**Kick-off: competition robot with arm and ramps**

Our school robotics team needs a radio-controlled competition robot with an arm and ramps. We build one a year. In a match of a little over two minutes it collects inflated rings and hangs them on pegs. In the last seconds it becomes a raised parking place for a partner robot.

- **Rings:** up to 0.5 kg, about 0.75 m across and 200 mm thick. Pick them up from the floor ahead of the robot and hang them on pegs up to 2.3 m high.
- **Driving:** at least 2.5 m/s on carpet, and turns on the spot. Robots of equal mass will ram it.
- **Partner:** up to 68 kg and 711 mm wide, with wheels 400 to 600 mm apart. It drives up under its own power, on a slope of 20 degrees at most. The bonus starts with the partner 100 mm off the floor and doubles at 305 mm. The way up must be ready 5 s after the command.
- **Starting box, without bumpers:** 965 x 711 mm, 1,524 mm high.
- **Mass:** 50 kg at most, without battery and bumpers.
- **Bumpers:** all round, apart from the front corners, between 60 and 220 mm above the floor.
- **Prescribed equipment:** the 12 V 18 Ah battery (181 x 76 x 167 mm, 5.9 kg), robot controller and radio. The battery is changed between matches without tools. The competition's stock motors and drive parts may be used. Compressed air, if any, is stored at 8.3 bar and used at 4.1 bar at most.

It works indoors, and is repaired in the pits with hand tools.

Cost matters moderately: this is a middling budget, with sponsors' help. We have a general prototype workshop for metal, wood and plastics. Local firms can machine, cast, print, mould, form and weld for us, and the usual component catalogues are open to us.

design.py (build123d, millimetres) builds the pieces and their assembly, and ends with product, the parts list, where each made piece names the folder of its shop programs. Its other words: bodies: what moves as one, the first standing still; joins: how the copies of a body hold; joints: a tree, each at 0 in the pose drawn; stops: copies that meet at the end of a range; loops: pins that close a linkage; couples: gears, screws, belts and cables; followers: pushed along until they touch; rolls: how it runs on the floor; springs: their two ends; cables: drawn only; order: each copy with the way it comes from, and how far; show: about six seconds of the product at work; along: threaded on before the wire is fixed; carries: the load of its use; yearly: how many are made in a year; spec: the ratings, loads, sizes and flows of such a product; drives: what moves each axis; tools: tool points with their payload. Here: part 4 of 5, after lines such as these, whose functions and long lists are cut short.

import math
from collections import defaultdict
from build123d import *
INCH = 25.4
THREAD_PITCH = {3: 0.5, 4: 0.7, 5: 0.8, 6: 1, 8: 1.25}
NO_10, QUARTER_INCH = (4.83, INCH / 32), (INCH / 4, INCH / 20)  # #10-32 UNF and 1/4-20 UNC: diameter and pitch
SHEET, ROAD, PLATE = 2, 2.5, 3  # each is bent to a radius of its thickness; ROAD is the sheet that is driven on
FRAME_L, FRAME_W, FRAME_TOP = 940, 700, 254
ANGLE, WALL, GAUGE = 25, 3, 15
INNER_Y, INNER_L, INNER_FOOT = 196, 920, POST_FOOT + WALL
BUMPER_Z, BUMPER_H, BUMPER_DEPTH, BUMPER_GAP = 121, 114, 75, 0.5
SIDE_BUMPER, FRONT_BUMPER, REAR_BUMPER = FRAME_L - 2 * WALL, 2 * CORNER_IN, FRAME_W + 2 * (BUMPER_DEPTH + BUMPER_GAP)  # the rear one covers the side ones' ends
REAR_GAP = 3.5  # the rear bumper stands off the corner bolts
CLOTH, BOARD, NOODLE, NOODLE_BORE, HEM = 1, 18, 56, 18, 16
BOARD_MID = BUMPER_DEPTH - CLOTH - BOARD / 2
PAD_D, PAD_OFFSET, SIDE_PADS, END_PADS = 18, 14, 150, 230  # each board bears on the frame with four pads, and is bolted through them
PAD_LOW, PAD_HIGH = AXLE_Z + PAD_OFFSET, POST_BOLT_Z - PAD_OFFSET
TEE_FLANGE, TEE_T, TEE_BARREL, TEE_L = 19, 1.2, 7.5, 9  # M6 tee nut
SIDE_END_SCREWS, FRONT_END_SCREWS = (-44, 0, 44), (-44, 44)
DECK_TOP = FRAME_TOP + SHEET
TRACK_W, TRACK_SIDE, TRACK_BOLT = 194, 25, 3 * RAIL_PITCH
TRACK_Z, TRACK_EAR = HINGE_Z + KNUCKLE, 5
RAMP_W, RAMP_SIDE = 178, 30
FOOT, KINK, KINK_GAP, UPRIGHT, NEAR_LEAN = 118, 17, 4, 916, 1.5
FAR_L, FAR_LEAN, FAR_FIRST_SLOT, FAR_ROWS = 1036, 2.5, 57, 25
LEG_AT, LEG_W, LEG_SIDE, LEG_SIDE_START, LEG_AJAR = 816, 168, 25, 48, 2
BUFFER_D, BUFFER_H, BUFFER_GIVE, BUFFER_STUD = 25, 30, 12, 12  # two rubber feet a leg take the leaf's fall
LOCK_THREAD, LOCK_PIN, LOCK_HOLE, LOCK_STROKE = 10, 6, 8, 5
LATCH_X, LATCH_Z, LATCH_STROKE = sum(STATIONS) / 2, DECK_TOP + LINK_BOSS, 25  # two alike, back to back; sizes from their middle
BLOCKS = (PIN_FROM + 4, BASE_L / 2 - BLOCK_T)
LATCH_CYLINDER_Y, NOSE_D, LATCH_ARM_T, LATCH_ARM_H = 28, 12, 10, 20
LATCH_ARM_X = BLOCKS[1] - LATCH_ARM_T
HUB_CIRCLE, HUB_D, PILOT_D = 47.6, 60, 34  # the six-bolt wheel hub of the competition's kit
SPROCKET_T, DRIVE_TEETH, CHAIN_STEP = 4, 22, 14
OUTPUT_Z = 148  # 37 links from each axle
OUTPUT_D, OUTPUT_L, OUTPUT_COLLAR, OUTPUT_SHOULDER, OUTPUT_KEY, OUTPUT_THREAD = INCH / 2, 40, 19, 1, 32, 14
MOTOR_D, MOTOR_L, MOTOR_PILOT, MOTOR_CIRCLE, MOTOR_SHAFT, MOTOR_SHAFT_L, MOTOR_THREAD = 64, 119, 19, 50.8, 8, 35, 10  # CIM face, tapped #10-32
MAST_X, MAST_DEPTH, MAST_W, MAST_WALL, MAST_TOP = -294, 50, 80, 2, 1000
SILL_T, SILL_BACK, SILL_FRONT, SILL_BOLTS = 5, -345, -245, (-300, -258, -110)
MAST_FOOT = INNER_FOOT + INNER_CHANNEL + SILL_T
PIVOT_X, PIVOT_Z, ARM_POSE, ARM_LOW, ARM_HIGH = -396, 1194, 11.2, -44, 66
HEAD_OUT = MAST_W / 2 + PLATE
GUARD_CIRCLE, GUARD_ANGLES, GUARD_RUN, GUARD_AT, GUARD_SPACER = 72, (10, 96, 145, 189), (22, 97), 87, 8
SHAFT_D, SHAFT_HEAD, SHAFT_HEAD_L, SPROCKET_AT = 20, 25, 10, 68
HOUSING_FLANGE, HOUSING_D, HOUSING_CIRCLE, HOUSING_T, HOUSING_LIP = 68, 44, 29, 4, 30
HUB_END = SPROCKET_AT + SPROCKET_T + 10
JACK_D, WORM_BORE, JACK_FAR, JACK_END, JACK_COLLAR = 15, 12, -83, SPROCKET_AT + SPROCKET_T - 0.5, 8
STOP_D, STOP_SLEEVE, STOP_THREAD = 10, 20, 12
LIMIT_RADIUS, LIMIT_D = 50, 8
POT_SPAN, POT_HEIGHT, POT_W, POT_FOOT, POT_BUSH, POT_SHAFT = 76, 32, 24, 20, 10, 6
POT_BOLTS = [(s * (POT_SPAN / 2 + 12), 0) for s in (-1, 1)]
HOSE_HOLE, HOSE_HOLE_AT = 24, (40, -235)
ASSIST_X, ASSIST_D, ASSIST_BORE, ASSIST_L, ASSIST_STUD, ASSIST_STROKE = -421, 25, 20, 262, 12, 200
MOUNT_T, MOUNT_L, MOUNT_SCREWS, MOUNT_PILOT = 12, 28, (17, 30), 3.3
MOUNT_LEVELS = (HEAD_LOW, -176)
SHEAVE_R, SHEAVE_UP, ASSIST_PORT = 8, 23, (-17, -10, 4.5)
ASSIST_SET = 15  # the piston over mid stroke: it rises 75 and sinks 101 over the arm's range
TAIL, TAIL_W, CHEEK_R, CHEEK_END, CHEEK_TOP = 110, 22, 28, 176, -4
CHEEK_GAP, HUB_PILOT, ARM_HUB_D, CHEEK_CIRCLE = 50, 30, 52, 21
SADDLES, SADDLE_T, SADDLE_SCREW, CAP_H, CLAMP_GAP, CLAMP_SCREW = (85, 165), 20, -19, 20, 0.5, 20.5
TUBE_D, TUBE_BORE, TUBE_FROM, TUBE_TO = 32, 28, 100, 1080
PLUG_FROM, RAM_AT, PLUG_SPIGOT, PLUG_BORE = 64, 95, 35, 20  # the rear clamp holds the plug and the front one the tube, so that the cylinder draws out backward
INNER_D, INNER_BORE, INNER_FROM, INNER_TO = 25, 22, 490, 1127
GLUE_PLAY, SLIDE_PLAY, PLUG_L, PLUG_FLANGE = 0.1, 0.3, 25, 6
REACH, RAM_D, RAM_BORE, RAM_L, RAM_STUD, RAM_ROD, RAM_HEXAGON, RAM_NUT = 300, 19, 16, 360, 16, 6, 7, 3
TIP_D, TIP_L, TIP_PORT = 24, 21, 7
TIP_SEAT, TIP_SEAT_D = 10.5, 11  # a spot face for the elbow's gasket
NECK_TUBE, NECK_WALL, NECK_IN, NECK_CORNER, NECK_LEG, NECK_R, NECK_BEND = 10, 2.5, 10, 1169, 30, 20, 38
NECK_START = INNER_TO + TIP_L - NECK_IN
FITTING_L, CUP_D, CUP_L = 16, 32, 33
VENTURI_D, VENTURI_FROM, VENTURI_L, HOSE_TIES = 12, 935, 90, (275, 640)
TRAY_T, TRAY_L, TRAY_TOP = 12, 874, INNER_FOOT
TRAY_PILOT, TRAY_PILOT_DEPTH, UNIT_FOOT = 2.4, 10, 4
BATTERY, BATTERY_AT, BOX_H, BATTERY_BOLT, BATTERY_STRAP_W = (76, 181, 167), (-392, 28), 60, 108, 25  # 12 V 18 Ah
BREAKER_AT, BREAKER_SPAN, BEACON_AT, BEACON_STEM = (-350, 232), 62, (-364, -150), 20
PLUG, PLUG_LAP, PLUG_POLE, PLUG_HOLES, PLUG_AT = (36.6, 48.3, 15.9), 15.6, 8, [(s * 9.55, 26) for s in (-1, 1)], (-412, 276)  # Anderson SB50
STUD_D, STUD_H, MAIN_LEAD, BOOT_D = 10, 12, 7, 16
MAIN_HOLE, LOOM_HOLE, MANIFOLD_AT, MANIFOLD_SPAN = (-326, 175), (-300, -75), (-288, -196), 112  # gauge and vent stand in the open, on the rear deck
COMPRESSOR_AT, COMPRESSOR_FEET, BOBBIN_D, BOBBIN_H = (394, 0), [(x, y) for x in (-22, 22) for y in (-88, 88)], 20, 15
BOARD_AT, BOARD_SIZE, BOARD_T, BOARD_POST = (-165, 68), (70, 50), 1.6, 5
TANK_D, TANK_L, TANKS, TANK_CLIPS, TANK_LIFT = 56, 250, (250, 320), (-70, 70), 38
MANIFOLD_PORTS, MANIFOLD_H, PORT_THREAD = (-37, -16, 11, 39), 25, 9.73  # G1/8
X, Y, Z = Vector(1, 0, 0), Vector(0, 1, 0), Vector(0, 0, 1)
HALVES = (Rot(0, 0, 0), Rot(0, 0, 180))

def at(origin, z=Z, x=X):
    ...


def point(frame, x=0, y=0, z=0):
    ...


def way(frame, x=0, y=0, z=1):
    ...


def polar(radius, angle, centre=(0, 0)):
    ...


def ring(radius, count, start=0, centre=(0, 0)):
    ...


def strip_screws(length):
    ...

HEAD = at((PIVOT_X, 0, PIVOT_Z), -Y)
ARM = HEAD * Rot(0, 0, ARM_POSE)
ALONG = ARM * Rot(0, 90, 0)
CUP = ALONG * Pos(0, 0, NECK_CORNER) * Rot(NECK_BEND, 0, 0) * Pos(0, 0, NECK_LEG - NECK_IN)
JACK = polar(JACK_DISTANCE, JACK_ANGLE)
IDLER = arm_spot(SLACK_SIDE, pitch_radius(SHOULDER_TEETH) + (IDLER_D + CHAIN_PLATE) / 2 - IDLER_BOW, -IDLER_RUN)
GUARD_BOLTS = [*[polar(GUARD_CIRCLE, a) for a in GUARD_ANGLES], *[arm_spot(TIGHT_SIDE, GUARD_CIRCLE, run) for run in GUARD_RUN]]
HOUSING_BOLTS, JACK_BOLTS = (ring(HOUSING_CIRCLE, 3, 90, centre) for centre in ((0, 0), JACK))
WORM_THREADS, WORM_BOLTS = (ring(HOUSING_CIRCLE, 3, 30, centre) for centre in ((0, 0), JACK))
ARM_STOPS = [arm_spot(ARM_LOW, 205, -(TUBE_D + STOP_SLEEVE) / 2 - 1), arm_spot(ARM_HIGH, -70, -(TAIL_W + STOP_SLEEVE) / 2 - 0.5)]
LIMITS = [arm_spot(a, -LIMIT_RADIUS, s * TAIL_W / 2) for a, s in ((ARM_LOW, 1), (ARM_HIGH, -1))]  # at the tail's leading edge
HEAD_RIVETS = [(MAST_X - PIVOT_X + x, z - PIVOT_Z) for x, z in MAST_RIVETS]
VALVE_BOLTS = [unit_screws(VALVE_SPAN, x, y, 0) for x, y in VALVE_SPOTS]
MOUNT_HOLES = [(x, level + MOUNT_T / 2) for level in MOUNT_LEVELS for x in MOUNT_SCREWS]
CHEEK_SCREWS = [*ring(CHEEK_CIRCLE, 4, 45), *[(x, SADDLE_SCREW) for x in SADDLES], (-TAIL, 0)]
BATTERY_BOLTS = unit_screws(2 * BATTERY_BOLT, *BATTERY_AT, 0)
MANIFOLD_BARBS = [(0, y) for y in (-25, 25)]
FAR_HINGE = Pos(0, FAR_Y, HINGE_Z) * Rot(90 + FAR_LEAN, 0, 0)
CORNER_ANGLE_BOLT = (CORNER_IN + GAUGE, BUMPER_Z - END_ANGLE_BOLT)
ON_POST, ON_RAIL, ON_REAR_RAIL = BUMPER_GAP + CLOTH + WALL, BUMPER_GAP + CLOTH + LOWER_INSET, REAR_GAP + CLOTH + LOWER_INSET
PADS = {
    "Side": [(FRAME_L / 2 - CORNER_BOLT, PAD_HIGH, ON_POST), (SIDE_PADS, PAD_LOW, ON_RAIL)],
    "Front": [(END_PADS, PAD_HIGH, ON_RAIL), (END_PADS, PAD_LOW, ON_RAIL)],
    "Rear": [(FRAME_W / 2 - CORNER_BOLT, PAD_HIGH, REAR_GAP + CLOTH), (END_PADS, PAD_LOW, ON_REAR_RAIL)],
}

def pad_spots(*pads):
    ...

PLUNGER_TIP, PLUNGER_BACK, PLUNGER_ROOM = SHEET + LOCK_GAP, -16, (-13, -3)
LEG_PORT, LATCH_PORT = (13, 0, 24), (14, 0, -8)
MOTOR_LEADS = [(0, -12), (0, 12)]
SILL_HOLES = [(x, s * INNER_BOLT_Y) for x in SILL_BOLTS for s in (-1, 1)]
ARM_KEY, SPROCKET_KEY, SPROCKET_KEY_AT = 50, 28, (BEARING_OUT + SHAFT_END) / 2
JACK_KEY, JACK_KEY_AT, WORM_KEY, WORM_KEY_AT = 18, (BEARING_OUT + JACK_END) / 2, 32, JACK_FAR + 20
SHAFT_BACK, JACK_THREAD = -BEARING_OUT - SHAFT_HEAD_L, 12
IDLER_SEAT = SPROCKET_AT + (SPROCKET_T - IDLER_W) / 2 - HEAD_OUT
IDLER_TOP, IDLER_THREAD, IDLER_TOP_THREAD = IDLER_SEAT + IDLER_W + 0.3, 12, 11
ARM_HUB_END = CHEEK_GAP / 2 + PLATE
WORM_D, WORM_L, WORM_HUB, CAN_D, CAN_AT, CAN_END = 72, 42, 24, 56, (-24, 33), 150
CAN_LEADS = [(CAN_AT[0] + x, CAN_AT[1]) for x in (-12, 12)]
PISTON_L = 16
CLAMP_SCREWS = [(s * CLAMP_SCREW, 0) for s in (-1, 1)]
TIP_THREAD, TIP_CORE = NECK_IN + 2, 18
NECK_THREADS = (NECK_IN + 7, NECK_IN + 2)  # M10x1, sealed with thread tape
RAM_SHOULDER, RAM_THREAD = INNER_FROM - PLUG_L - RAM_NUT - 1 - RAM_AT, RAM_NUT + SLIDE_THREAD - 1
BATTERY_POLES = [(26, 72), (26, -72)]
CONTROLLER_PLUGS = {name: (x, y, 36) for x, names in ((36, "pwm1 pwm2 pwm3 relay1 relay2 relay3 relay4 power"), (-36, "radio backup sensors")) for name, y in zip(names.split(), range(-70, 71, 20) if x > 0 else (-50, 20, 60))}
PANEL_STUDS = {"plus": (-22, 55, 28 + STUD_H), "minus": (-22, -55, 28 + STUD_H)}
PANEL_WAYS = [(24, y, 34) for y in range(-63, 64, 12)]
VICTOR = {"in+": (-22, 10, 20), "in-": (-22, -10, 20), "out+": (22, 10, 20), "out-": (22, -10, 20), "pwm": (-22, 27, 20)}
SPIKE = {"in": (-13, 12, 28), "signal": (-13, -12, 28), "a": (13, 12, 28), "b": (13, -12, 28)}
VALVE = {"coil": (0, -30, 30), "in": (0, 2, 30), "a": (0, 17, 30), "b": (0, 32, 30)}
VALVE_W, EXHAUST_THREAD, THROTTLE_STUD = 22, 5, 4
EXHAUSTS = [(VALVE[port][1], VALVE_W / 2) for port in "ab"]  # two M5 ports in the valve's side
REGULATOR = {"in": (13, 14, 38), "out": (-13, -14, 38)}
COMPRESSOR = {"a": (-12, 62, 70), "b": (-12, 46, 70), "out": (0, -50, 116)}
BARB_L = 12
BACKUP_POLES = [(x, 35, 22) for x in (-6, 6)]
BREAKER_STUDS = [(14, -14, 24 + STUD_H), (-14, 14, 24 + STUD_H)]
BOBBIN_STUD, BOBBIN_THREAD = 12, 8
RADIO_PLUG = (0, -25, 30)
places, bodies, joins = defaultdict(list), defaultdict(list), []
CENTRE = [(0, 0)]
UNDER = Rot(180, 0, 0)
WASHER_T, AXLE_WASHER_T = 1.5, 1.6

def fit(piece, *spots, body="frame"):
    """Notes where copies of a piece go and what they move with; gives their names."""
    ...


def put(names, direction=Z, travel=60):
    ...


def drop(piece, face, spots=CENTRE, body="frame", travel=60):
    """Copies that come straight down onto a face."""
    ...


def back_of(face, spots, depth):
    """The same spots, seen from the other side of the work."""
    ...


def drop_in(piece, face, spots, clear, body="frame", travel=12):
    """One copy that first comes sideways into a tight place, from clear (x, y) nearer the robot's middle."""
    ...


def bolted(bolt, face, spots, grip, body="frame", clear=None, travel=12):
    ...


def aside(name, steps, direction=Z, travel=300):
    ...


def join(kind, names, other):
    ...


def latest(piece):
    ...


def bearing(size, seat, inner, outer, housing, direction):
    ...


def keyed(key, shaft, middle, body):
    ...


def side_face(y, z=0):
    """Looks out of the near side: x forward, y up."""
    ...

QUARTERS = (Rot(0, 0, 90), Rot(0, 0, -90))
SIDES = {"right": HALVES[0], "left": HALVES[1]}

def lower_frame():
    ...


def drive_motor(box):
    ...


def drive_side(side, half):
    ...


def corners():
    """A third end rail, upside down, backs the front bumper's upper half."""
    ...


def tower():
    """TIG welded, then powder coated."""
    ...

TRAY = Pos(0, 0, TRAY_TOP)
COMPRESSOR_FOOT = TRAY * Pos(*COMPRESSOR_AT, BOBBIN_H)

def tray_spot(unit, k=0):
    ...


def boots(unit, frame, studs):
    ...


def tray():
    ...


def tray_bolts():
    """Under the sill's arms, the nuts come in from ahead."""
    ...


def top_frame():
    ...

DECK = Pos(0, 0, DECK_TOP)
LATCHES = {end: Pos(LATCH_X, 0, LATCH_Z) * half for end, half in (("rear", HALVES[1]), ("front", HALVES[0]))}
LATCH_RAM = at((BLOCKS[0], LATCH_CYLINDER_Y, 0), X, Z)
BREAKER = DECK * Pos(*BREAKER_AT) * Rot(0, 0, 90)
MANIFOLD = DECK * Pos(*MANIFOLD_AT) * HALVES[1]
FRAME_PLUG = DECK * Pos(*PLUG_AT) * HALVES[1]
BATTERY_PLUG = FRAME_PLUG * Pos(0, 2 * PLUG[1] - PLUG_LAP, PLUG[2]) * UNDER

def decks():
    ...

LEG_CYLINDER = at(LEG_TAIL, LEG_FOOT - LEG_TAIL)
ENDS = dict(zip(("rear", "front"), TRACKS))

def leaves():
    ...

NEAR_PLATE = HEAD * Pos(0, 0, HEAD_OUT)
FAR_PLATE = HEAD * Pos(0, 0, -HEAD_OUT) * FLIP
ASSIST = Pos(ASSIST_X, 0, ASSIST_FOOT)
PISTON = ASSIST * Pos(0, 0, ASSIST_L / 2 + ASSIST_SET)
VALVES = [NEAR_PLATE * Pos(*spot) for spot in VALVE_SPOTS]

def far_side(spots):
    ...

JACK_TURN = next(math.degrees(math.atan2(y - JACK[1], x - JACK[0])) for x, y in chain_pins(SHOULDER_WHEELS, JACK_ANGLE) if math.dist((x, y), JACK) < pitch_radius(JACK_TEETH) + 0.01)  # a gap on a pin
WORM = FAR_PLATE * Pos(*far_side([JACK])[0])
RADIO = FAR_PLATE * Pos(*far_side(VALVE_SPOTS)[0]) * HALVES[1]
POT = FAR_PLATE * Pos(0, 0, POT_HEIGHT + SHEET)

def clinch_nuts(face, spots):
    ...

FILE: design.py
def far_plate():
    yield put(fit("Head plate", HEAD * Pos(0, 0, -HEAD_OUT)))
    yield clinch_nuts(FAR_PLATE, far_side(HOUSING_BOLTS + POT_BOLTS))
    yield put(fit("Worm gearmotor", WORM) + fit("Worm output", WORM * Rot(0, 0, 180 - JACK_TURN), body="jackshaft"), Y)
    yield drop("Bolt M5x12", *back_of(FAR_PLATE, far_side(WORM_BOLTS), PLATE))
    yield drop("Grommet", FAR_PLATE, far_side([HOSE_HOLE_AT]))
    join("snap", ["Grommet-1"], "Head plate-1")
    yield put(fit("Radio", RADIO), Y)
    yield from bolted("Bolt M3x12", FAR_PLATE * Pos(0, 0, UNIT_FOOT), far_side(VALVE_BOLTS[0]), UNIT_FOOT + PLATE)
    yield drop("Limit switch", FAR_PLATE, far_side(LIMITS))
    yield drop("Thin nut M8x1", *back_of(FAR_PLATE, far_side(LIMITS), PLATE))


def near_plate():
    yield put(fit("Head plate", NEAR_PLATE * Pos(0, 0, -PLATE)))
    yield clinch_nuts(NEAR_PLATE, HOUSING_BOLTS + JACK_BOLTS + GUARD_BOLTS)
    post = NEAR_PLATE * Pos(*IDLER)
    yield drop("Idler post", post)
    yield drop("End washer M6", *back_of(post, CENTRE, PLATE))
    yield drop("Bolt M6x12", *back_of(post, CENTRE, PLATE + WASHER_T))
    yield drop("Idler roller", post * Pos(0, 0, IDLER_SEAT), body="idler")
    yield drop("End washer M4", post * Pos(0, 0, IDLER_TOP))
    yield drop("Bolt M4x10", post * Pos(0, 0, IDLER_TOP + WASHER_T))
    yield put(fit("Valve", *VALVES), -Y)
    yield from bolted("Bolt M3x12", NEAR_PLATE * Pos(0, 0, UNIT_FOOT), VALVE_BOLTS[0] + VALVE_BOLTS[1], UNIT_FOOT + PLATE)
    yield drop("Throttle", VALVES[0] * Plane.YZ.offset(VALVE_W / 2).location, EXHAUSTS, travel=20)


def assist():
    yield put(fit("Assist barrel", ASSIST) + fit("Assist head", ASSIST * Pos(0, 0, ASSIST_L)) + fit("Assist piston", PISTON, body="assist piston"))
    for mount, level in zip(("Upper mount", "Lower mount"), MOUNT_LEVELS[::-1]):
        yield put(fit(mount, Pos(ASSIST_X, 0, PIVOT_Z + level)), -Z, 300)
    yield drop("Thin nut M12x1", ASSIST * Pos(0, 0, -MOUNT_T) * UNDER)


TIP = ALONG * Pos(0, 0, INNER_TO)
ELBOW = TIP * Pos(0, -TIP_SEAT, TIP_PORT) * Rot(90, 0, 0)
VENTURI = ALONG * Pos(0, -(TUBE_D + VENTURI_D) / 2, VENTURI_FROM)

def telescope():
    along, out, ram = lambda z: ALONG * Pos(0, 0, z), way(ALONG), ALONG * Pos(0, 0, RAM_AT)
    yield put(fit("Tube plug", along(TUBE_FROM), body="arm"))
    yield put(fit("Ram barrel", ram, body="arm") + fit("Ram rod", ram, body="telescope"), out)
    yield drop("Thin nut M6", along(INNER_FROM - PLUG_L - RAM_NUT), body="telescope")
    yield drop("Slide plug", along(INNER_FROM), body="telescope")
    yield put(join("glue", fit("Inner tube", along(INNER_FROM), body="telescope"), "Slide plug-1"), out)
    yield put(fit("Outer tube", along(TUBE_FROM), body="arm"), out, TUBE_TO)
    yield put(join("glue", fit("Nose bush", along(TUBE_TO), body="arm"), "Outer tube-1"), out, 100)
    yield put(join("glue", fit("Tip plug", TIP, body="telescope"), "Inner tube-1"), out)
    yield drop("Elbow", ELBOW, body="telescope")
    steps = [put(fit("Cup neck", along(NECK_START), body="telescope")), put(fit("Thin nut M10x1", TIP * Pos(0, 0, TIP_L), body="telescope"), -out)]
    yield from aside("neck", steps, out, 40)
    yield put(fit("Cup fitting", CUP, body="telescope") + fit("Suction cup", CUP * Pos(0, 0, FITTING_L), body="telescope"), way(CUP))
    yield put(fit("Venturi", VENTURI, body="arm"), way(ALONG, 0, -1, 0))
    ties = fit("Cable tie", *[along(VENTURI_FROM + z) for z in (20, VENTURI_L - 20)], body="arm")
    yield {"put": join("tie", join("tie", ties, "Outer tube-1"), "Venturi-1"), "in_place": "tied"}
    yield {"put": join("tie", fit("Cable tie", *map(along, HOSE_TIES), body="arm"), "Outer tube-1"), "in_place": "tied"}


def arm():
    up, clamps = way(ARM, 0, 1, 0), [ARM * Pos(x, 0) * at((0, 0, 0), Y, Z) for x in SADDLES]
    yield put(fit("Arm hub", ARM, body="arm"))
    yield drop("Cheek", ARM * Pos(0, 0, CHEEK_GAP / 2), body="arm")
    yield put(fit("Saddle", *clamps, body="arm") + fit("Cord pin", ARM * Pos(-TAIL, 0), body="arm"), Y)
    yield put(fit("Cheek", ARM * Pos(0, 0, -ARM_HUB_END), body="arm"), Y)
    yield drop("Bolt M5x12", ARM * Pos(0, 0, ARM_HUB_END), CHEEK_SCREWS, "arm")
    yield drop("Bolt M5x12", *back_of(ARM, CHEEK_SCREWS, ARM_HUB_END), "arm")
    yield from aside("telescope", telescope(), up, 80)
    for clamp, held in zip(clamps, ("Tube plug-1", "Outer tube-1")):
        yield put(join("clamp", fit("Saddle cap", clamp, body="arm"), held), up)
        yield drop("Cap screw M4x30", clamp * Pos(0, 0, CLAMP_GAP + CAP_H), CLAMP_SCREWS, "arm")


def housing(face, body):
    yield put(fit("Bearing housing", face))
    yield bearing("6904", face, body, "frame", latest("Bearing housing"), way(face))


def housed_bearing(face, body):
    """The bearing goes into its housing first."""
    yield from aside(f"housing {len(places['Bearing housing']) + 1}", housing(face, body), way(face), 60)
    yield drop("Bolt M4x10", face * Pos(0, 0, HOUSING_T), HOUSING_BOLTS)


def shoulder():
    for name, plate, face, rivets in (("far plate", far_plate, FAR_PLATE, far_side(HEAD_RIVETS)), ("near plate", near_plate, NEAR_PLATE, HEAD_RIVETS)):
        yield from aside(name, plate(), way(face), 100)
        yield drop("Rivet 5x5", face, rivets)
    for k, (spot, direction) in enumerate(zip(ARM_STOPS, (X, -Z)), 1):
        yield from aside(f"stop {k}", [put(fit("Stop post", HEAD * Pos(*spot))), put(join("press", fit("Stop sleeve", HEAD * Pos(*spot)), latest("Stop post")), Y, 90)], direction, 70)
    yield from aside("assist", assist(), -X, 100)
    for face, seen in ((NEAR_PLATE, list), (FAR_PLATE, far_side)):
        yield drop("Bolt M5x12", face, seen(ARM_STOPS))
        yield drop("Screw 4.2x16", face, seen(MOUNT_HOLES))
    yield from aside("arm", arm(), Z, 200)
    steps = [put(fit("Pivot shaft", ARM, body="arm")), *aside("housing 1", housing(FAR_PLATE, "arm"), -Y, 150), put(fit("Pivot spacer", ARM * Pos(0, 0, -HEAD_OUT), body="arm"), -Y, 140), keyed("Key 6x50", ARM, 0, "arm")]
    yield from aside("pivot shaft", steps, Y, 150)
    yield drop("Bolt M4x10", FAR_PLATE * Pos(0, 0, HOUSING_T), HOUSING_BOLTS)
    yield drop("Pivot spacer", ARM * Pos(0, 0, ARM_HUB_END), body="arm")
    yield from housed_bearing(NEAR_PLATE, "arm")
    jack = HEAD * Pos(*JACK) * Rot(0, 0, JACK_TURN)
    yield from aside("jackshaft", [put(fit("Jackshaft", jack, body="jackshaft")), keyed("Key 4x32", jack, WORM_KEY_AT, "jackshaft")], -Y, 170)
    yield from housed_bearing(NEAR_PLATE * Pos(*JACK), "jackshaft")
    yield keyed("Key 5x18", jack, JACK_KEY_AT, "jackshaft")
    yield drop("Jack sprocket", jack, body="jackshaft")
    yield keyed("Key 6x28", ARM, SPROCKET_KEY_AT, "arm")
    yield drop("Sprocket hub", ARM, body="arm")
    yield drop("Shoulder sprocket", ARM * Pos(0, 0, SPROCKET_AT), body="arm")
    front = Pos(0, 0, SPROCKET_AT + SPROCKET_T)
    yield drop("Black bolt M5x12", ARM * front, ring(HUB_CIRCLE / 2, 6), "arm")
    for end, washer, bolt, body in ((ARM * Pos(0, 0, HUB_END), "End washer M6", "Bolt M6x12", "arm"), (jack * front, "End washer M5", "Bolt M5x12", "jackshaft"), (jack * Pos(0, 0, JACK_FAR) * UNDER, "End washer M4", "Bolt M4x10", "jackshaft")):
        yield drop(washer, end, body=body)
        yield drop(bolt, end * Pos(0, 0, WASHER_T), body=body)
    yield {"put": fit("Shoulder chain", HEAD * Pos(0, 0, SPROCKET_AT + SPROCKET_T / 2)), "in_place": "threaded"}
    yield drop("Guard spacer", NEAR_PLATE, GUARD_BOLTS)
    yield drop("Chain guard", HEAD * Pos(0, 0, GUARD_AT))
    yield drop("Cap screw M4x55", HEAD * Pos(0, 0, GUARD_AT + PLATE), GUARD_BOLTS)
    steps = [put(fit("Pot bracket", FAR_PLATE)), put(fit("Potentiometer", POT) + fit("Pot shaft", POT, body="arm"), Y), drop("Thin nut M10x0.75", *back_of(POT, CENTRE, SHEET), travel=30)]
    yield from aside("potentiometer", steps, Y, 40)
    yield drop("Bolt M4x8", FAR_PLATE * Pos(0, 0, SHEET), POT_BOLTS)
    yield drop("Set screw M3x6", ARM * Plane.YZ.offset(POT_SHAFT / 2 + 6).location, [(0, SHAFT_BACK + 4)], "arm", 12)


PAD_PIECES = {ON_POST: "Bumper spacer", ON_RAIL: "Rail pad", ON_REAR_RAIL: "Rear rail pad"}


def bumper(size, length, front):
    board = front * Pos(0, 0, BOARD_MID)
    yield put(fit(f"{size} board", board))
    nuts = drop("Tee nut", *back_of(board, pad_spots(*PADS[size]), BOARD / 2))
    join("press", nuts["put"], latest(f"{size} board"))
    yield nuts
    for s in (-1, 1):
        yield put(join("glue", fit(f"{size} noodle", front * Pos(0, s * NOODLE / 2, CLOTH + NOODLE / 2)), latest(f"{size} board")), -way(front))  # taped on
    yield {"put": fit(f"{size} cover", front), "in_place": "wound"}  # wrapped and folded
    yield drop("Staple", front * Pos(0, 0, BUMPER_DEPTH), [(k * (length - 60) / 3, s * (BUMPER_H - HEM) / 2) for k in (-1.5, -0.5, 0.5, 1.5) for s in (-1, 1)])
    for pad in PADS[size]:
        pads = drop(PAD_PIECES[pad[2]], board * Pos(0, 0, BOARD / 2), pad_spots(pad))
        join("glue", pads["put"], latest(f"{size} board"))
        yield pads
    strip = at(point(board, y=BUMPER_H / 2 + SHEET), Z, way(front, 1, 0, 0))
    yield drop(f"{size} strip", strip)
    yield drop("Wood screw 3x20", strip, [(x, 0) for x in strip_screws(length)])
    for s in (-1, 1) * (size != "Rear"):
        end = way(front, s, 0, 0)
        if size == "Front":
            yield put(fit("End angle", at(point(front, s * length / 2, 0, BUMPER_DEPTH + BUMPER_GAP), -way(front), end.cross(-way(front)))), end)
        else:
            yield drop("End strip", at(point(board, s * length / 2), end, Z))
        yield drop("Screw 2.9x25", at(point(board, s * (length / 2 + WALL)), end, Z), [(z, 0) for z in (FRONT_END_SCREWS if size == "Front" else SIDE_END_SCREWS)])


def bumpers():
    front, rear = QUARTERS
    sides = [("Side", SIDE_BUMPER, half, FRAME_W / 2 + BUMPER_GAP) for half in HALVES]
    for k, (size, length, turn, back) in enumerate([*sides, ("Front", FRONT_BUMPER, front, FRAME_L / 2 + BUMPER_GAP), ("Rear", REAR_BUMPER, rear, FRAME_L / 2 + REAR_GAP)], 1):
        face = turn * at((0, -back - BUMPER_DEPTH, BUMPER_Z), Y, -X)
        yield from aside(f"bumper {k}", bumper(size, length, face), -way(face), 100)
        for pad in PADS[size]:
            grip = pad[2] + WALL + (PLATE if size == "Rear" and pad[1] == PAD_HIGH else 0)
            bolt, seat = "Bolt M6x30" if grip + BOARD > 27 else "Bolt M6x25", face * Pos(0, 0, BUMPER_DEPTH - CLOTH + grip)
            if pad[0] in (SIDE_PADS, END_PADS):
                yield drop(bolt, seat, pad_spots(pad))
            else:
                clear, travel = ((30, 0), 46) if size == "Side" else ((0, 18), 56)
                yield from [drop_in(bolt, seat, [spot], clear, travel=travel) for spot in pad_spots(pad)]
    x, z = CORNER_ANGLE_BOLT
    yield from bolted("Bolt M5x16", front * side_face(FRAME_L / 2 + WALL), [(x, z), (-x, z)], WALL + PLATE, clear=(30, -28))


BATTERY_FLOOR = TRAY * Pos(*BATTERY_AT, SHEET)
POLE_TOPS = [(*pole, BATTERY[2] + STUD_H) for pole in BATTERY_POLES]


def battery():
    """It goes in last, through the hatch."""
    yield from aside("battery", [put(fit("Battery", BATTERY_FLOOR)), boots("Battery", BATTERY_FLOOR, POLE_TOPS)], Z, 220)
    yield put(fit("Battery strap", *[BATTERY_FLOOR * half for half in HALVES]) + fit("Buckle", BATTERY_FLOOR * Pos(0, 0, BATTERY[2])), Z, 220)
    yield drop("End washer M5", TRAY * Pos(0, 0, 2 * SHEET), BATTERY_BOLTS, travel=220)
    yield drop("Bolt M5x25", TRAY * Pos(0, 0, 2 * SHEET + WASHER_T), BATTERY_BOLTS, travel=240)
    yield drop("Lock nut M5", *back_of(TRAY, BATTERY_BOLTS, TRAY_T))


order = [
    *lower_frame(),
    *drive_side("right", SIDES["right"]),
    *drive_side("left", SIDES["left"]),
    *corners(),
    *aside("tower", tower()),
    *bolted("Bolt M5x16", Pos(0, 0, MAST_FOOT), SILL_HOLES, SILL_T + WALL, clear=(0, 40)),
    *aside("tray", tray(), -Z, 200),
    *tray_bolts(),
    *top_frame(),
    *bumpers(),
    *decks(),
    *shoulder(),
    *leaves(),
    *battery(),
]


# ================================================================ wiring and air
# Supply rails
#   12 V, 120 A: battery > SB50 plug > main breaker (the isolator and stop) > breaker panel; 13 mm2, returned through the plug from the panel's ground stud
#       rubber boots cover the battery's poles and every live stud
#   12 V, 40 A each: panel > speed controllers 1 and 2 (Victor 884, 40 A, with their own fans) > right and left CIM motors; 4 mm2
#       a turn on the spot takes 3.5 N m and 20 A a side; the robot controller ramps each command over 0.8 s, so that a reversal doesn't rear the robot
#   12 V, 30 A: panel > speed controller 3 > worm gearmotor, up the mast; 4 mm2
#   12 V, 20 A each: panel > robot controller; panel > relays 1 to 4 (Spike, 20 A); two-core leads
#       relay 1 > compressor; relay 2 > beacon; relay 3 > latch and leg valves; relay 4 > telescope and vacuum valves, up the loom
#   7.2 V: backup battery > robot controller, which cuts all outputs when the radio falls silent
#   5 V, 1 A: robot controller > radio, three PWM and four relay leads, and the sensor board
#       sensor board J2 > potentiometer; J3, J4 > limit switches; J5 > pressure switch
#   8.3 bar: compressor > tanks > manifold (pressure switch, relief valve, gauge, vent) > regulator
#   4.1 bar: regulator > four valves and the assist cylinder; valves > latches, legs, telescope (a throttle in each exhaust), venturi > cup
#       the telescope takes both outlets of its valve; the other valves have one plugged
#       to stow the leaves, the latch valve's hand override holds the pins back, and each leg's plunger is pulled
# Leads to relays, coils and sensors hold their cores in one sheath, and hoses that branch at tees start from one port
RED, BLACK, GREEN, SIGNAL = "#c0281e plastic", "black rubber", "#1f8a4c plastic", "light grey plastic"
CRUISE = 126  # over the units on the tray, under the drive motors
BOARD_PLUGS = {"J1": (0, -17), "J2": (-19, 16), "J3": (-5, 16), "J4": (9, 16), "J5": (21, 16)}


def stop(spot, direction=None, body="frame"):
    return body, Vector(spot), direction


def lead(d, finish, *stops):
    """Where a stop names no direction, the lead runs parallel to the line between its neighbours."""
    spots = [spot for _, spot, _ in stops]
    chord = lambda k: spots[min(k + 1, len(spots) - 1)] - spots[max(k - 1, 0)]
    return {"d": d, "finish": finish, "through": [[body, list(spot), list(Vector(chord(k) if direction is None else direction).normalized())] for k, (body, spot, direction) in enumerate(stops)]}


def rise(start, toward, height=CRUISE, bend=20):
    """Straight up from a terminal, then level."""
    level = Vector(toward[0] - start.X, toward[1] - start.Y, 0).normalized()
    return [stop(start, Z), stop((start.X, start.Y, height - bend), Z), stop(Vector(start.X, start.Y, height) + level * bend, level)]


def backward(stops):
    return [(body, spot, None if direction is None else -Vector(direction)) for body, spot, direction in stops[::-1]]


def arch(d, finish, start, end, height=CRUISE, bend=14):
    return lead(d, finish, *rise(start, tuple(end), height, bend), *backward(rise(end, tuple(start), height, bend)))


def on_tray(unit, terminal, k=0):
    return point(tray_spot(unit, k), *terminal)


def controller(plug):
    return on_tray("Robot controller", CONTROLLER_PLUGS[plug])


def board_plug(name):
    return point(TRAY * Pos(*BOARD_AT), *BOARD_PLUGS[name], BOARD_POST + BOARD_T)


def up_the_mast(start, y):
    """Under the sill, up inside the mast, and out through the far head plate."""
    hole = point(FAR_PLATE, -HOSE_HOLE_AT[0], HOSE_HOLE_AT[1] + y / 3)
    low = [stop((-215, y + 32, CRUISE), -X), stop((-231, y + 32, 108), -Z), stop((-232, y + 28, 92), -Z), stop((-256, y + 14, 72), -X), stop((MAST_X, y, MAST_FOOT), Z)]
    high = [stop((MAST_X, y, MAST_TOP - 6), Z), stop((MAST_X - 22, y, MAST_TOP + 16), -X), stop((MAST_X - 46, y / 2, MAST_TOP - 8), -Z), stop(hole - Y * 18, Y), stop(hole + Y * 2, Y)]
    return [*rise(start, (-200, y + 32), bend=14), *low, *high]


def through_deck(hole, x=0, y=0):
    """Down through a grommet."""
    return [stop((hole[0] + x, hole[1] + y, z), -Z) for z in (DECK_TOP + 6, FRAME_TOP - 6)]


LOOM = [*backward(through_deck(LOOM_HOLE)), stop((-302, -80, 400), Z), stop((-329, -84, 478), (-1, 0, 1)), stop((-368, -64, 550)), stop((-385, -57, 660), Z), stop((-383, -57, 800), Z)]


def up_the_loom(start, end):
    run = [stop((0, -34, CRUISE), -X), stop((-250, -68, CRUISE), -X), stop((*LOOM_HOLE, 190), Z)]
    return [*rise(start, (0, -34), bend=14), *run, *LOOM, *end]


def into_valve(valve, port):
    mouth = point(valve, *VALVE[port])
    return [stop(mouth + Vector(-16, -16, -10), X), stop(mouth, Y)]


def to_the_arm(valve, port, k):
    """A loop of slack for the arm's whole swing, then in at the window, behind the cheeks' sweep; k counts the hoses."""
    mouth, on_head = point(valve, *VALVE[port]), lambda *spot, direction=None: stop(point(HEAD, *spot), direction)
    loop = [stop(mouth, -Y), stop(mouth + Vector(0, -16, 18), Z), on_head(105 + 20 * k, -245 + 10 * k, 84), on_head(90 + 15 * k, -205 + 6 * k, 58), on_head(32, -172, 50 + 4.5 * k), on_head(28, -108, 50 + 4.5 * k, direction=Z)]
    return [*loop, on_head(28 - 4 * k, -75 + 4.5 * k, 41, direction=(0, 1, 0.6)), on_head(26, -52, 18 - 4 * k), on_head(36, -26, 6 - 8 * k)]


def power():
    line, load = (point(BREAKER, *stud) for stud in BREAKER_STUDS)
    panel_plus, panel_minus = (on_tray("Breaker panel", stud) for stud in PANEL_STUDS.values())
    mouth = lambda plug, s: point(plug, s * PLUG_POLE, 8, PLUG[2] / 2)
    level, over, under = mouth(FRAME_PLUG, 1).Z, DECK_TOP + 78, 220
    for pole, finish, s in zip(POLE_TOPS, (RED, BLACK), (-1, 1)):
        end = mouth(BATTERY_PLUG, s)
        yield lead(MAIN_LEAD, finish, *rise(point(BATTERY_FLOOR, *pole), (end.X, end.Y - 40), level + 4, 24), stop(end - Y * 30, Y), stop(end, Y))
    plus, minus = (mouth(FRAME_PLUG, s) for s in (-1, 1))
    yield lead(MAIN_LEAD, RED, stop(plus, Y), stop(plus + Y * 10, Y), stop(plus + Vector(12, 36, 36), (0.4, 0, 1)), *backward(rise(line, (plus.X, plus.Y + 30), over, 24)))
    yield lead(MAIN_LEAD, RED, *rise(load, MAIN_HOLE, over, 24), *through_deck(MAIN_HOLE, 4.5, 2), stop((MAIN_HOLE[0] + 30, MAIN_HOLE[1] - 12, under), (1, -0.5, 0)), *backward(rise(panel_plus, MAIN_HOLE, under, 24)))
    back = [stop(minus + Vector(0, 34, 26), Z), stop(minus + Vector(4, 6, 52), -Y), stop((-392, 196, DECK_TOP + 52), (0.6, -1, 0)), stop((MAIN_HOLE[0] - 28, MAIN_HOLE[1] + 2, DECK_TOP + 40), (1, 0, -0.3))]
    yield lead(MAIN_LEAD, BLACK, stop(minus, Y), stop(minus + Y * 10, Y), *back, *through_deck(MAIN_HOLE, -4.5, 2), stop((MAIN_HOLE[0] + 14, MAIN_HOLE[1] - 18, under), (1, -1, 0)), *backward(rise(panel_minus, MAIN_HOLE, under, 24)))
    ways = iter(on_tray("Breaker panel", spot) for spot in PANEL_WAYS)
    feeds = [("Speed controller", VICTOR["in+"], 0), ("Speed controller", VICTOR["in-"], 0), ("Relay", SPIKE["in"], 3), ("Relay", SPIKE["in"], 2), ("Speed controller", VICTOR["in-"], 2), ("Speed controller", VICTOR["in+"], 2), ("Robot controller", CONTROLLER_PLUGS["power"], 0), ("Relay", SPIKE["in"], 1), ("Relay", SPIKE["in"], 0), ("Speed controller", VICTOR["in-"], 1), ("Speed controller", VICTOR["in+"], 1)]
    for unit, terminal, k in feeds:
        yield arch(4, RED if terminal == VICTOR["in+"] else BLACK, next(ways), on_tray(unit, terminal, k))
    for (pole, finish), motor_lead, can_lead, y in zip((("out+", RED), ("out-", BLACK)), MOTOR_LEADS, CAN_LEADS, (-20, -10)):
        for k, half in enumerate(HALVES):
            motor = drive_motor(half * side_face(INNER_Y, OUTPUT_Z))
            end, back = point(motor, *motor_lead, 3 - MOTOR_L), -way(motor)
            yield lead(4, finish, *rise(on_tray("Speed controller", VICTOR[pole], k), (end.X, 0), bend=14), stop((end.X, end.Y + back.Y * 34, end.Z - 22), Z), stop(end + back * 10, -back), stop(end, -back))
        end = point(WORM, can_lead[0], -CAN_END - 4, can_lead[1])
        yield lead(4, finish, *up_the_mast(on_tray("Speed controller", VICTOR[pole], 2), y), stop((-358, 88, 925), -Z), stop(end + Vector(-16, 10, -22), X), stop(end, Z))
    for pole, finish, side, backup in zip("ab", (RED, BLACK), (3, -3), BACKUP_POLES):
        beacon = point(DECK, BEACON_AT[0] + side, BEACON_AT[1], -12)
        yield arch(4, finish, on_tray("Relay", SPIKE[pole], 0), point(COMPRESSOR_FOOT, *COMPRESSOR[pole]), 165 + side)
        yield lead(3, finish, *rise(on_tray("Relay", SPIKE[pole], 1), (0, 0)), stop((-20, -4 + side, CRUISE + 4)), stop((-200, -125 + side, 195)), stop(beacon + Vector(40, -4, -48), -X), stop(beacon, Z))
        yield arch(3, finish, on_tray("Backup battery", backup), controller("backup") + Y * side)
    for k, pole in enumerate("ab"):
        yield arch(3, BLACK, on_tray("Relay", SPIKE[pole], 2), on_tray("Valve", VALVE["coil"], k))
        yield lead(3, BLACK, *up_the_loom(on_tray("Relay", SPIKE[pole], 3), [stop((-372, -82, 812)), *into_valve(VALVES[k], "coil")]))


def signals():
    for k in range(3):
        yield arch(2.5, SIGNAL, controller(f"pwm{k + 1}"), on_tray("Speed controller", VICTOR["pwm"], k), CRUISE - 8)
    for k in range(4):
        yield arch(2.5, SIGNAL, controller(f"relay{k + 1}"), on_tray("Relay", SPIKE["signal"], k), CRUISE - 8)
    yield arch(4, SIGNAL, controller("sensors"), board_plug("J1"))
    switch, sensed = point(MANIFOLD, 0, MANIFOLD_PORTS[0], MANIFOLD_H + 50), backward(rise(board_plug("J5"), (-240, -10), 150))
    beside_loom = [stop((LOOM_HOLE[0] + 6, LOOM_HOLE[1] - 20, switch.Z - 20), (0, 0.3, -1)), *through_deck(LOOM_HOLE, 6, -6), stop((LOOM_HOLE[0] + 8, LOOM_HOLE[1] - 4, 190), -Z)]
    yield lead(2.5, SIGNAL, *rise(switch, LOOM_HOLE, switch.Z + 16, 12), *beside_loom, stop((-240, -30, 150), (1, 1, 0)), *sensed)
    plug = point(RADIO, *RADIO_PLUG)
    yield lead(4, SIGNAL, *up_the_mast(controller("radio"), 0), stop((-366, 92, 930), -Z), stop(plug + Vector(0, 18, 18), -Z), stop(plug, -Y))
    yield lead(2.5, SIGNAL, *up_the_mast(board_plug("J2"), 8), stop((-385, 70, 1000)), stop(point(POT, 0, -60, 9), Z), stop(point(POT, 0, -18, 9), Z))
    for name, spot, y in zip(("J3", "J4"), far_side(LIMITS), (14, 20)):
        end = point(FAR_PLATE, *spot, 22)
        yield lead(2.5, SIGNAL, *up_the_mast(board_plug(name), y), stop((-390, 70, 1000)), stop(end + Vector(0, 22, -25), Z), stop(end, -Y))
    yield lead(14, BLACK, *LOOM, stop((-377, -56, 1010), Z))


def air():
    tank = lambda k, s: Vector(TANKS[k], s * (TANK_L / 2 + 10), TRAY_TOP + TANK_LIFT)
    outlet, inlet = (point(MANIFOLD, *barb, -BARB_L) for barb in MANIFOLD_BARBS)
    supply = on_tray("Regulator", REGULATOR["out"])
    yield lead(6, GREEN, *rise(point(COMPRESSOR_FOOT, *COMPRESSOR["out"]), (330, 160), 212, 22), stop((335, 135, 205)), stop((TANKS[1], 163, 150), -Z), stop((TANKS[1], 160, 115), -Z), stop(tank(1, 1), -Y))
    yield lead(6, GREEN, stop(tank(1, -1), -Y), stop((sum(TANKS) / 2, -164, TRAY_TOP + TANK_LIFT + 10), -X), stop(tank(0, -1), Y))
    yield lead(6, GREEN, stop(tank(0, 1), Y), stop((TANKS[0], 160, 118), Z), stop((TANKS[0] - 8, 150, 195), Z), stop((TANKS[0] - 40, 130, 228), (-1, -0.6, 0)), stop((-100, -130, 228)), *backward([stop(inlet, -Z), stop(inlet + Vector(20, 6, -20), (1, 0.4, 0))]))
    yield lead(6, GREEN, stop(outlet, -Z), stop(outlet + Vector(22, 8, -22), (1, 0.4, 0)), stop((-110, -80, 218)), *backward(rise(on_tray("Regulator", REGULATOR["in"]), (-110, -80), 218, 24)))
    for k in range(2):
        yield arch(4, GREEN, supply, on_tray("Valve", VALVE["in"], k), 135)
        yield lead(4, GREEN, *up_the_loom(supply, [stop((-372, -86, 835)), *into_valve(VALVES[k], "in")]))
    port = point(ASSIST * Pos(0, 0, ASSIST_L), *ASSIST_PORT)
    yield lead(4, GREEN, *up_the_loom(supply, [stop((-378, -57, 990), Z), stop((-416, -46, 1044), (-1, 0.4, 0.5)), stop(port - Y * 10, Y), stop(port, Y)]))
    for middle, x in zip(LATCHES.values(), (118, 128)):
        port = point(middle * LATCH_RAM, *LATCH_PORT)
        yield lead(4, GREEN, stop(on_tray("Valve", VALVE["a"], 0), Z), stop((x, -105, DECK_TOP), Z), stop((port.X + 6, -66, 298), Y), stop(port + Vector(0, -14, 16), Y), stop(port, -Z))
    for (end, x), finish in zip(ENDS.items(), (GREEN, BLACK)):
        leaf, edge, gap = Pos(x, 0, 0) * FAR_HINGE, RAMP_W / 2 + 4, (DECK_TOP + TRACK_Z) / 2
        port = point(Pos(x, 0, 0) * LEG_CYLINDER, *LEG_PORT)
        under = [stop((x, 150, 230), (0.3, 0.3, 1)), stop((x + 28, 180, gap), (1, 0.6, 0)), stop((x + TRACK_W / 2 - 2, 215, gap), (1, 0.6, 0)), stop((x + TRACK_W / 2 + 10, 262, 290), (0, 0.6, 1))]
        along = [stop(point(leaf, edge + 2, 130, 22), way(leaf, 0, 1, 0), "far leaves"), stop(point(leaf, edge, LEG_AT - 90, 18), way(leaf, 0, 1, 0), "far leaves"), stop(port + Vector(11, -12, -12), (0, 1, 1), "far leaves")]
        yield lead(4, finish, *rise(on_tray("Valve", VALVE["a"], 1), (x, 60), 222), stop((x, 90, 222), Y), *under, *along, stop(port, -X, f"{end} leg barrel"))  # it draws slack from under the deck as the leaf falls
    for k, (name, z) in enumerate((("a", 4), ("b", -4))):
        yield lead(4, GREEN, *to_the_arm(VALVES[0], name, k), stop(point(ARM, 50, 0, z), way(ALONG), "arm"), stop(point(ARM, PLUG_FROM, 0, z), way(ALONG), "arm"))
    on_arm = lambda *spot, direction=None: stop(point(ARM, *spot), direction, "arm")
    over_the_clamps = [on_arm(40, 2, -12), *[on_arm(x, CAP_H + 4, direction=way(ALONG)) for x in (SADDLES[0] - 14, SADDLES[1] + 14)], on_arm(215, 11, 18), on_arm(243, -13, 17)]
    tied = [on_arm(x, -(TUBE_D + VENTURI_D) / 2, direction=way(ALONG)) for x in HOSE_TIES]
    sag = [tied[0], on_arm(400, -34), on_arm(520, -30), tied[1]]
    yield lead(4, GREEN, *to_the_arm(VALVES[1], "a", 2), *over_the_clamps, *sag, on_arm(850, -19), stop(VENTURI.position, way(ALONG), "arm"))
    yield lead(8, BLACK, *sag)
    turns, start, pitch = 11, VENTURI_FROM + VENTURI_L + 8, 6.5
    coil = [stop(point(ALONG, *polar(9, 90 + k * 90, (0, -33 + k / 6)), start + k * pitch / 4), way(ALONG, *polar(57, 180 + k * 90), pitch), "arm" if k < 2 * turns else "telescope") for k in range(4 * turns - 1)]
    yield lead(4, "#14694a plastic", stop(point(VENTURI, z=VENTURI_L), way(ALONG), "arm"), *coil, stop(point(ELBOW, 0, -10, 6), way(ALONG), "telescope"))


def cord():
    sheave, pin = point(ASSIST, z=ASSIST_L + SHEAVE_UP), point(ARM, -TAIL)
    toward = (pin - sheave).normalized()
    return lead(2, "steel", stop(point(PISTON, z=PISTON_L / 2), Z, "assist piston"), stop(sheave, Z), stop(sheave + Vector(-2.5, 0, 6.5), toward), stop(pin - toward * STOP_D / 2, toward, "arm"))


def copies(piece, shape):
    return [place * shape for place in places[piece]]


# ================================================================ what is made, what is bought, and how it moves
ALU, ALU_SHEET, HARD_ALU = "aluminium 6061-T6", "aluminium 5052-H32", "aluminium 7075-T6"
WHITE, BLACK_PLASTIC, GREY, STEEL = "white plastic", "black plastic", "light grey plastic", "steel"
# Material, finish, and the pieces made of it.
SHOP = [
    (ALU, "aluminium", "Top side rail, Top end rail, Deck beam, Corner post, Lower side rail, Lower end rail, Inner rail, End angle, Link clip, Link tube, Link eye, Bumper spacer, Rail pad, Rear rail pad, Rail prop"),
    (ALU, "aluminium", "Near track spacer, Far track spacer, Latch block, Latch keeper, Latch arm, Gearbox plate, Output hub, Sprocket spacer, Axle spacer, Bearing spacer"),
    (ALU, "aluminium", "Guard spacer, Bearing housing, Pivot spacer, Idler post, Stop post, Arm hub, Cord pin, Saddle, Saddle cap, Tube plug, Tip plug"),
    (ALU, "black paint", "Sill, Mast, Brace, Left stay, Right stay, Cleat, Head plate"),
    (ALU_SHEET, "aluminium", "Corner plate, Main deck, Rear deck, Track, Near ramp, Splice, Far leaf, End stop, Leg, Leg bracket, Latch base, Pot bracket, Battery box"),
    (ALU, "aluminium", "Near strap, Far strap, Side strip, Front strip, Rear strip, End strip"),
    (HARD_ALU, "aluminium", "Drive sprocket, Cheek"),
    (HARD_ALU, "dark grey paint", "Shoulder sprocket"),
    ("alloy steel 42CrMo4", STEEL, "Jackshaft, Jack sprocket, Pivot shaft, Sprocket hub"),  # bar, tempered to 750 MPa yield
    ("steel C45", STEEL, "Axle"),
    ("stainless steel 303", "stainless steel", "Latch pin"),
    ("stainless steel 304", "stainless steel", "Cup neck"),
    ("spring steel", STEEL, "Latch spring"),
    ("ABS", WHITE, "Side panel, End panel, Name plate"),
    ("acetal (POM)", WHITE, "Lower mount, Upper mount"),
    ("acetal (POM)", GREY, "Link foot"),
    ("acetal (POM)", BLACK_PLASTIC, "Idler roller"),
    ("phenolic laminate", BLACK_PLASTIC, "Slide plug, Nose bush"),  # a bearing material that epoxy holds
    ("PC", "clear", "Chain guard"),
    ("fabric", "#c8102e fabric", "Side cover, Front cover, Rear cover"),
    ("plywood", "plywood", "Side board, Front board, Rear board, Tray"),
    ("FR4", "green plastic", "Sensor board"),
    (ALU, "aluminium", "Leg sole"),
]
STANDARDS = {"Bolt": "ISO7380", "Cap screw": "ISO4762", "Set screw": "ISO4026", "Lock nut": "ISO10511", "Thin nut": "ISO4035", "Washer": "ISO7089", "Clinch nut": "CLINCH", "Screw": "TAPPING", "Wood screw": "WOOD", "Rivet": "RIVET", "Inner ring": "BEARING", "Outer ring": "BEARING"}


def thread(d, start, end, spots=CENTRE, male=False, pitch=None):
    return [{"male": male, "d": d, "pitch": pitch or THREAD_PITCH[d], "from": [x, y, start], "to": [x, y, end]} for x, y in spots]


def unit(name, finish, material, grams=None, threads=None):
    facts = {"bought": name, "finish": finish, "material": material, "grams": grams, "threads": threads}
    return {word: fact for word, fact in facts.items() if fact}


CIM, WORM_UNIT = "CIM brushed motor 12 V 337 W", "worm gear motor 12 V 48 rpm 34 N m, hollow shaft"
GEARBOX_UNIT, OMNI_UNIT = "two-stage spur gearbox 12.75 to 1 for CIM motors, 1/2 in keyed output", "dual omni wheel 152 x 30 with 24 free rollers"
PLUG_UNIT, PLUNGER_UNIT, BEARING_UNIT = "battery connector pair, Anderson SB50, 120 A", "spring index plunger M10x1, pin 6", "ball bearing 6904-2Z, 20 x 37 x 9"
WHEEL_UNIT, HINGE_UNIT, BEACON_UNIT, CUP_UNIT = "traction wheel 152 x 30", "sprung butt hinge 100 x 84 x 3, 1.3 N m, brass-plated", "amber beacon 12 V 3 W", "bellows suction cup 32 with its fitting"
RAM_UNIT, LATCH_UNIT, LEG_UNIT, ASSIST_UNIT = (f"air cylinder {size}, 10 bar" for size in ("16 x 300, hexagon rod, both ports in the stud", "12 x 25, pulling", "16 x 60, pulling, sprung out, tail port, two eyes", "20 x 200, cable type"))
POT_UNIT, LEG_HINGE_UNIT, STRAP_UNIT = "potentiometer 10 k, 5 V", "butt hinge 100 x 84 x 3, zinc-plated", "battery strap 25 with side-release buckle and bolt-down ends"
NIPPLE = thread(PORT_THREAD, 0, -7, male=True, pitch=0.907)
EXHAUST_THREADS = [{"male": False, "d": 5, "pitch": THREAD_PITCH[5], "from": [VALVE_W / 2, *spot], "to": [VALVE_W / 2 - EXHAUST_THREAD, *spot]} for spot in EXHAUSTS]
BOUGHT = {
    "Black bolt M5x12": {"bought": "ISO7380 M5x12", "finish": "blackened steel"},
    **{name: unit(f"parallel key DIN 6885 A {name[4]}x{name[4:]}", STEEL, "steel C45") for name in places if name.startswith("Key")},
    "Output key": unit("square key ANSI B17.1, 1/8 x 1 1/4 in", STEEL, "steel C45"),
    "Motor screw": unit("socket cap screw #10-32 UNF x 1 3/4 in", "blackened steel", "bolt steel 23MnB4", threads=thread(NO_10[0], 0, -1.75 * INCH, male=True, pitch=NO_10[1])),
    "Hub screw": unit("button head screw 1/4-20 UNC x 1/2 in", "zinc steel", "bolt steel 23MnB4", threads=thread(QUARTER_INCH[0], 0, -INCH / 2, male=True, pitch=QUARTER_INCH[1])),
    "Tee nut": unit("pronged tee nut M6 x 9", "zinc steel", "mild steel S235", threads=thread(6, TEE_T, -TEE_L)),
    "Inner ring 6904": unit(BEARING_UNIT, STEEL, "bearing steel 100Cr6", 13),
    "Outer ring 6904": unit(BEARING_UNIT, STEEL, "bearing steel 100Cr6", 24),
    **{f"End washer M{d}": unit(f"large washer M{d} x {4 * d}", "zinc steel", "mild steel S235") for d in (4, 5, 6)},
    "Staple": unit("staple 11 x 8", "zinc steel", "mild steel S235"),
    "Board post": unit("nylon spacer 7 x 5", WHITE, "PA6"),
    "Cable tie": {**unit("cable tie 4 x 200", BLACK_PLASTIC, "PA6"), "flexible": True},
    "Drive motor": unit(CIM, "black paint", "mild steel S235", 1275, thread(NO_10[0], 0, -MOTOR_THREAD, ring(MOTOR_CIRCLE / 2, 2, 90), pitch=NO_10[1])),
    "Drive rotor": unit(CIM, STEEL, "steel C45", 25),
    "Gearbox case": unit(GEARBOX_UNIT, "aluminium", ALU, 600),
    "Gearbox pinion": unit(GEARBOX_UNIT, STEEL, "alloy steel 42CrMo4", 15),

    "Gearbox output": unit(GEARBOX_UNIT, STEEL, "alloy steel 42CrMo4", 520, thread(QUARTER_INCH[0], OUTPUT_L, OUTPUT_L - OUTPUT_THREAD, pitch=QUARTER_INCH[1])),
    "Omni wheel": unit(OMNI_UNIT, GREY, "PA6-GF30", 300, thread(5, 0, 16, ring(HUB_CIRCLE / 2, 6))),
    "Omni roller": unit(OMNI_UNIT, "#b9b9b4 rubber", "rubber", 5),
    "Wheel": unit(WHEEL_UNIT, GREY, "PA6-GF30", 260, thread(5, 0, 16, ring(HUB_CIRCLE / 2, 6))),
    "Tread": unit(WHEEL_UNIT, "#b9b9b4 rubber", "rubber", 90),
    "Drive chain": unit("roller chain ANSI 35, 96 links", "blackened steel", "steel C45", 300),
    "Shoulder chain": unit("roller chain ANSI 35, 58 links", "blackened steel", "steel C45", 180),
    "Worm gearmotor": unit(WORM_UNIT, "black paint", "aluminium A380", 1500, thread(5, 0, 12, WORM_THREADS)),
    "Worm output": unit(WORM_UNIT, STEEL, "steel C45", 100),
    "Stop sleeve": unit("polyurethane buffer tube 20 x 10", "black rubber", "TPU"),
    "Potentiometer": unit(POT_UNIT, "zinc steel", "mild steel S235", 18, thread(POT_BUSH, 0, -9, male=True, pitch=0.75)),
    "Pot shaft": unit(POT_UNIT, STEEL, "stainless steel 303", 6),
    "Limit switch": unit("inductive proximity switch M8, 3 mm on all metals, 5 V", "nickel", "brass C360", 15, thread(LIMIT_D, 0, ARM_HUB_END + 1.5 - HEAD_OUT, male=True, pitch=1)),
    "Assist barrel": unit(ASSIST_UNIT, WHITE, ALU, 190, thread(ASSIST_STUD, 0, -MOUNT_T - 8, male=True, pitch=1)),
    "Assist head": unit(ASSIST_UNIT, "aluminium", ALU, 25),
    "Assist piston": unit(ASSIST_UNIT, "aluminium", ALU, 15),
    "Outer tube": unit("roll-wrapped carbon tube 32 x 2", "#1b1b1d plastic", "carbon fibre", 285),
    "Inner tube": unit("roll-wrapped carbon tube 25 x 1.5", "#1b1b1d plastic", "carbon fibre", 109),
    "Ram barrel": unit(RAM_UNIT, "stainless steel", "stainless steel 304", 150, thread(RAM_STUD, 0, PLUG_FROM - RAM_AT, male=True, pitch=1.5)),
    "Ram rod": unit(RAM_UNIT, "stainless steel", "stainless steel 303", 125, thread(RAM_ROD, RAM_SHOULDER, RAM_SHOULDER + RAM_THREAD, male=True)),
    "Elbow": unit("push-in elbow M5, 4 tube", "brass", "brass C360", 6, thread(5, 0, -5, male=True)),
    "Cup fitting": unit(CUP_UNIT, "chrome", "brass C360", 16, thread(NECK_TUBE, 0, NECK_IN + 2, pitch=1)),
    "Suction cup": unit(CUP_UNIT, "#c8202a rubber", "silicone", 8),
    "Venturi": unit("in-line vacuum ejector, 4 bar, -85 kPa", BLACK_PLASTIC, "acetal (POM)", 14),
    "Hinge fixed leaf": unit(HINGE_UNIT, "brass", "mild steel S235", 125),
    "Hinge moving leaf": unit(HINGE_UNIT, "brass", "mild steel S235", 100),
    "Leg hinge fixed leaf": unit(LEG_HINGE_UNIT, "zinc steel", "mild steel S235", 125),
    "Leg hinge moving leaf": unit(LEG_HINGE_UNIT, "zinc steel", "mild steel S235", 100),
    "Near kick spring": unit(HINGE_UNIT, "brass", "spring steel", 12),
    "Far kick spring": unit(HINGE_UNIT, "brass", "spring steel", 12),
    "Grommet": unit("rubber grommet for a 24 hole", "black rubber", "rubber EPDM"),
    "Deck grommet": unit("rubber grommet for a 24 hole in 2 sheet", "black rubber", "rubber EPDM"),
    "Terminal boot": unit("rubber terminal boot for a 13 mm2 lead", "black rubber", "rubber EPDM"),
    "Frame plug": unit(PLUG_UNIT, "#c0281e plastic", "PC V0", 45),
    "Battery plug": unit(PLUG_UNIT, "#c0281e plastic", "PC V0", 45),
    "Rubber mount": unit("anti-vibration mount 20 x 15, rubber between an M5 stud and an M5 steel nut", "black rubber", "rubber NR", 15, thread(5, BOBBIN_H, BOBBIN_H + BOBBIN_STUD, male=True) + thread(5, 0, BOBBIN_THREAD)),
    "Leg buffer": unit("rubber buffer 25 x 30, 65 Shore A, with an M6 steel stud", "black rubber", "rubber NR", 25, thread(6, 0, -BUFFER_STUD, male=True)),
    "Plunger body": unit(PLUNGER_UNIT, "zinc steel", "free-cutting steel 11SMnPb30", 12, thread(LOCK_THREAD, 0, PLUNGER_TIP - 0.5, male=True, pitch=1)),
    "Plunger pin": unit(PLUNGER_UNIT, "blackened steel", "hardened shaft steel", 11),
    "Port plug": unit("rubber blanking plug for a 19 hole", "black rubber", "rubber NBR"),
    "Hatch trim": unit("rubber grommet strip for 2 sheet", "black rubber", "rubber EPDM"),
    "Battery strap": unit(STRAP_UNIT, "#18181a fabric", "fabric", 10),
    "Buckle": unit(STRAP_UNIT, BLACK_PLASTIC, "acetal (POM)", 12),
    "Edge trim": unit("rubber edge trim for 2.5 sheet", "black rubber", "rubber EPDM"),
    "Leg barrel": unit(LEG_UNIT, "blackened steel", "stainless steel 304", 95),
    "Leg rod": unit(LEG_UNIT, "stainless steel", "stainless steel 303", 42),
    "Latch barrel": unit(LATCH_UNIT, "stainless steel", "stainless steel 304", 55, thread(NOSE_D, 0, 20, male=True, pitch=1)),
    "Latch piston": unit(LATCH_UNIT, "stainless steel", "stainless steel 303", 28, thread(5, LATCH_ARM_X - BLOCKS[0], LATCH_ARM_X - BLOCKS[0] + 18, male=True)),
    **{f"{size} noodle": unit("foam pool noodle 56", "#2a6fd0 plastic", "foam", grams) for size, grams in (("Side", 60), ("Front", 34), ("Rear", 55))},
    "Battery": unit("sealed lead-acid battery 12 V 18 Ah", "dark grey plastic", "ABS", 5900),
    "Main breaker": unit("main circuit breaker with switch, 12 V 120 A", BLACK_PLASTIC, "PBT-GF30 V0", 130),
    "Breaker panel": unit("breaker panel 12 V with 40, 30 and 20 A self-resetting breakers", BLACK_PLASTIC, "PBT-GF30 V0", 420),
    "Robot controller": unit("IFI robot controller 12 V", BLACK_PLASTIC, "ABS", 340),
    "Backup battery": unit("NiCd backup pack 7.2 V with fuse", "blue plastic", "PVC", 140),
    "Radio": unit("radio modem 900 MHz, 5 V", BLACK_PLASTIC, "ABS", 120),
    "Speed controller": unit("Victor 884 speed controller 12 V 40 A with fan", BLACK_PLASTIC, "ABS", 115),
    "Relay": unit("Spike relay 12 V 20 A with fuse", "blue plastic", "ABS", 55),
    "Beacon base": unit(BEACON_UNIT, BLACK_PLASTIC, "PC", 45, thread(BEACON_STEM, 0, -12, male=True, pitch=1.5)),
    "Beacon lens": unit(BEACON_UNIT, "#ff8a00 plastic", "PC", 20),
    "Compressor": unit("air compressor 12 V 120 W 8.3 bar", "aluminium", "aluminium A380", 2200),
    "Tank": unit("air tank 574 mL, 10 bar", "aluminium", ALU, 330),
    "Tank clip": unit("pipe clip 56", WHITE, "PP"),
    "Manifold": unit("air manifold, four G1/8 ports", "aluminium", ALU, 160, thread(PORT_THREAD, MANIFOLD_H, 15, [(0, y) for y in MANIFOLD_PORTS], pitch=0.907)),
    "Pressure switch": unit("pressure switch 6.5 to 8.3 bar", "brass", "brass C360", 60, NIPPLE),
    "Relief valve": unit("relief valve 8.6 bar", "brass", "brass C360", 35, NIPPLE),
    "Gauge": unit("pressure gauge 10 bar", BLACK_PLASTIC, "ABS", 45, NIPPLE),
    "Vent valve": unit("hand vent valve G1/8", "brass", "brass C360", 50, NIPPLE),
    "Regulator": unit("relieving regulator 4.1 bar with gauge", BLACK_PLASTIC, "zinc", 220),
    "Valve": unit("solenoid valve 5/2 with hand override, 12 V 1 W", "#2a58b0 plastic", "PBT-GF30", 85, EXHAUST_THREADS),
    "Throttle": unit("exhaust throttle M5 with silencer and lock nut, 10 bar", "nickel", "brass C360", 6, thread(5, 0, -THROTTLE_STUD, male=True)),
}
PLANNED_THREADS = {
    "Cup neck": thread(NECK_TUBE, 0, NECK_THREADS[0], male=True, pitch=1),
    "Tip plug": thread(NECK_TUBE, TIP_L, TIP_L - TIP_THREAD, pitch=1),
}
pieces = {name: {"folder": name.lower().replace(" ", "_"), "material": material, "finish": finish} for material, finish, names in SHOP for name in names.split(", ")}
for name, threads in PLANNED_THREADS.items():
    pieces[name]["threads"] = threads
pieces.update(BOUGHT)
for name in places:
    kind, _, size = name.rpartition(" ")
    pieces.setdefault(name, {"bought": f"{STANDARDS.get(kind)} {size}", **({"finish": "zinc steel"} if kind == "Bolt" else {})})

NEAR_OPENING, FAR_OPENING = 90 - KINK - NEAR_LEAN, 90 - FAR_LEAN
LEG_SWING, ARM_RANGE = 90 - LEG_AJAR, [ARM_LOW - ARM_POSE, ARM_HIGH - ARM_POSE]
UNLATCHED = {f"{end} latch": LATCH_STROKE for end in LATCHES}
CORD_RATE = -1.5
PISTON_RANGE = [s * ASSIST_STROKE / 2 - ASSIST_SET for s in (-1, 1)]
joints, couples, stops, loops, followers, springs, drives = [], [], [], [], [], [], []


def joint(name, kind, on, origin, axis, **words):
    joints.append({"name": name, "type": kind, "on": on, "moves": name, "at": list(origin), "axis": list(axis), **words})


def ends(name, travel, *between):
    stops.extend({"joint": name, "at": end, "between": list(between)} for end in travel)


def drive(name, by, rated, peak, speed, **words):
    drives.append({"joint": name, "by": by, "rated": rated, "peak": peak, "speed": speed, **words})
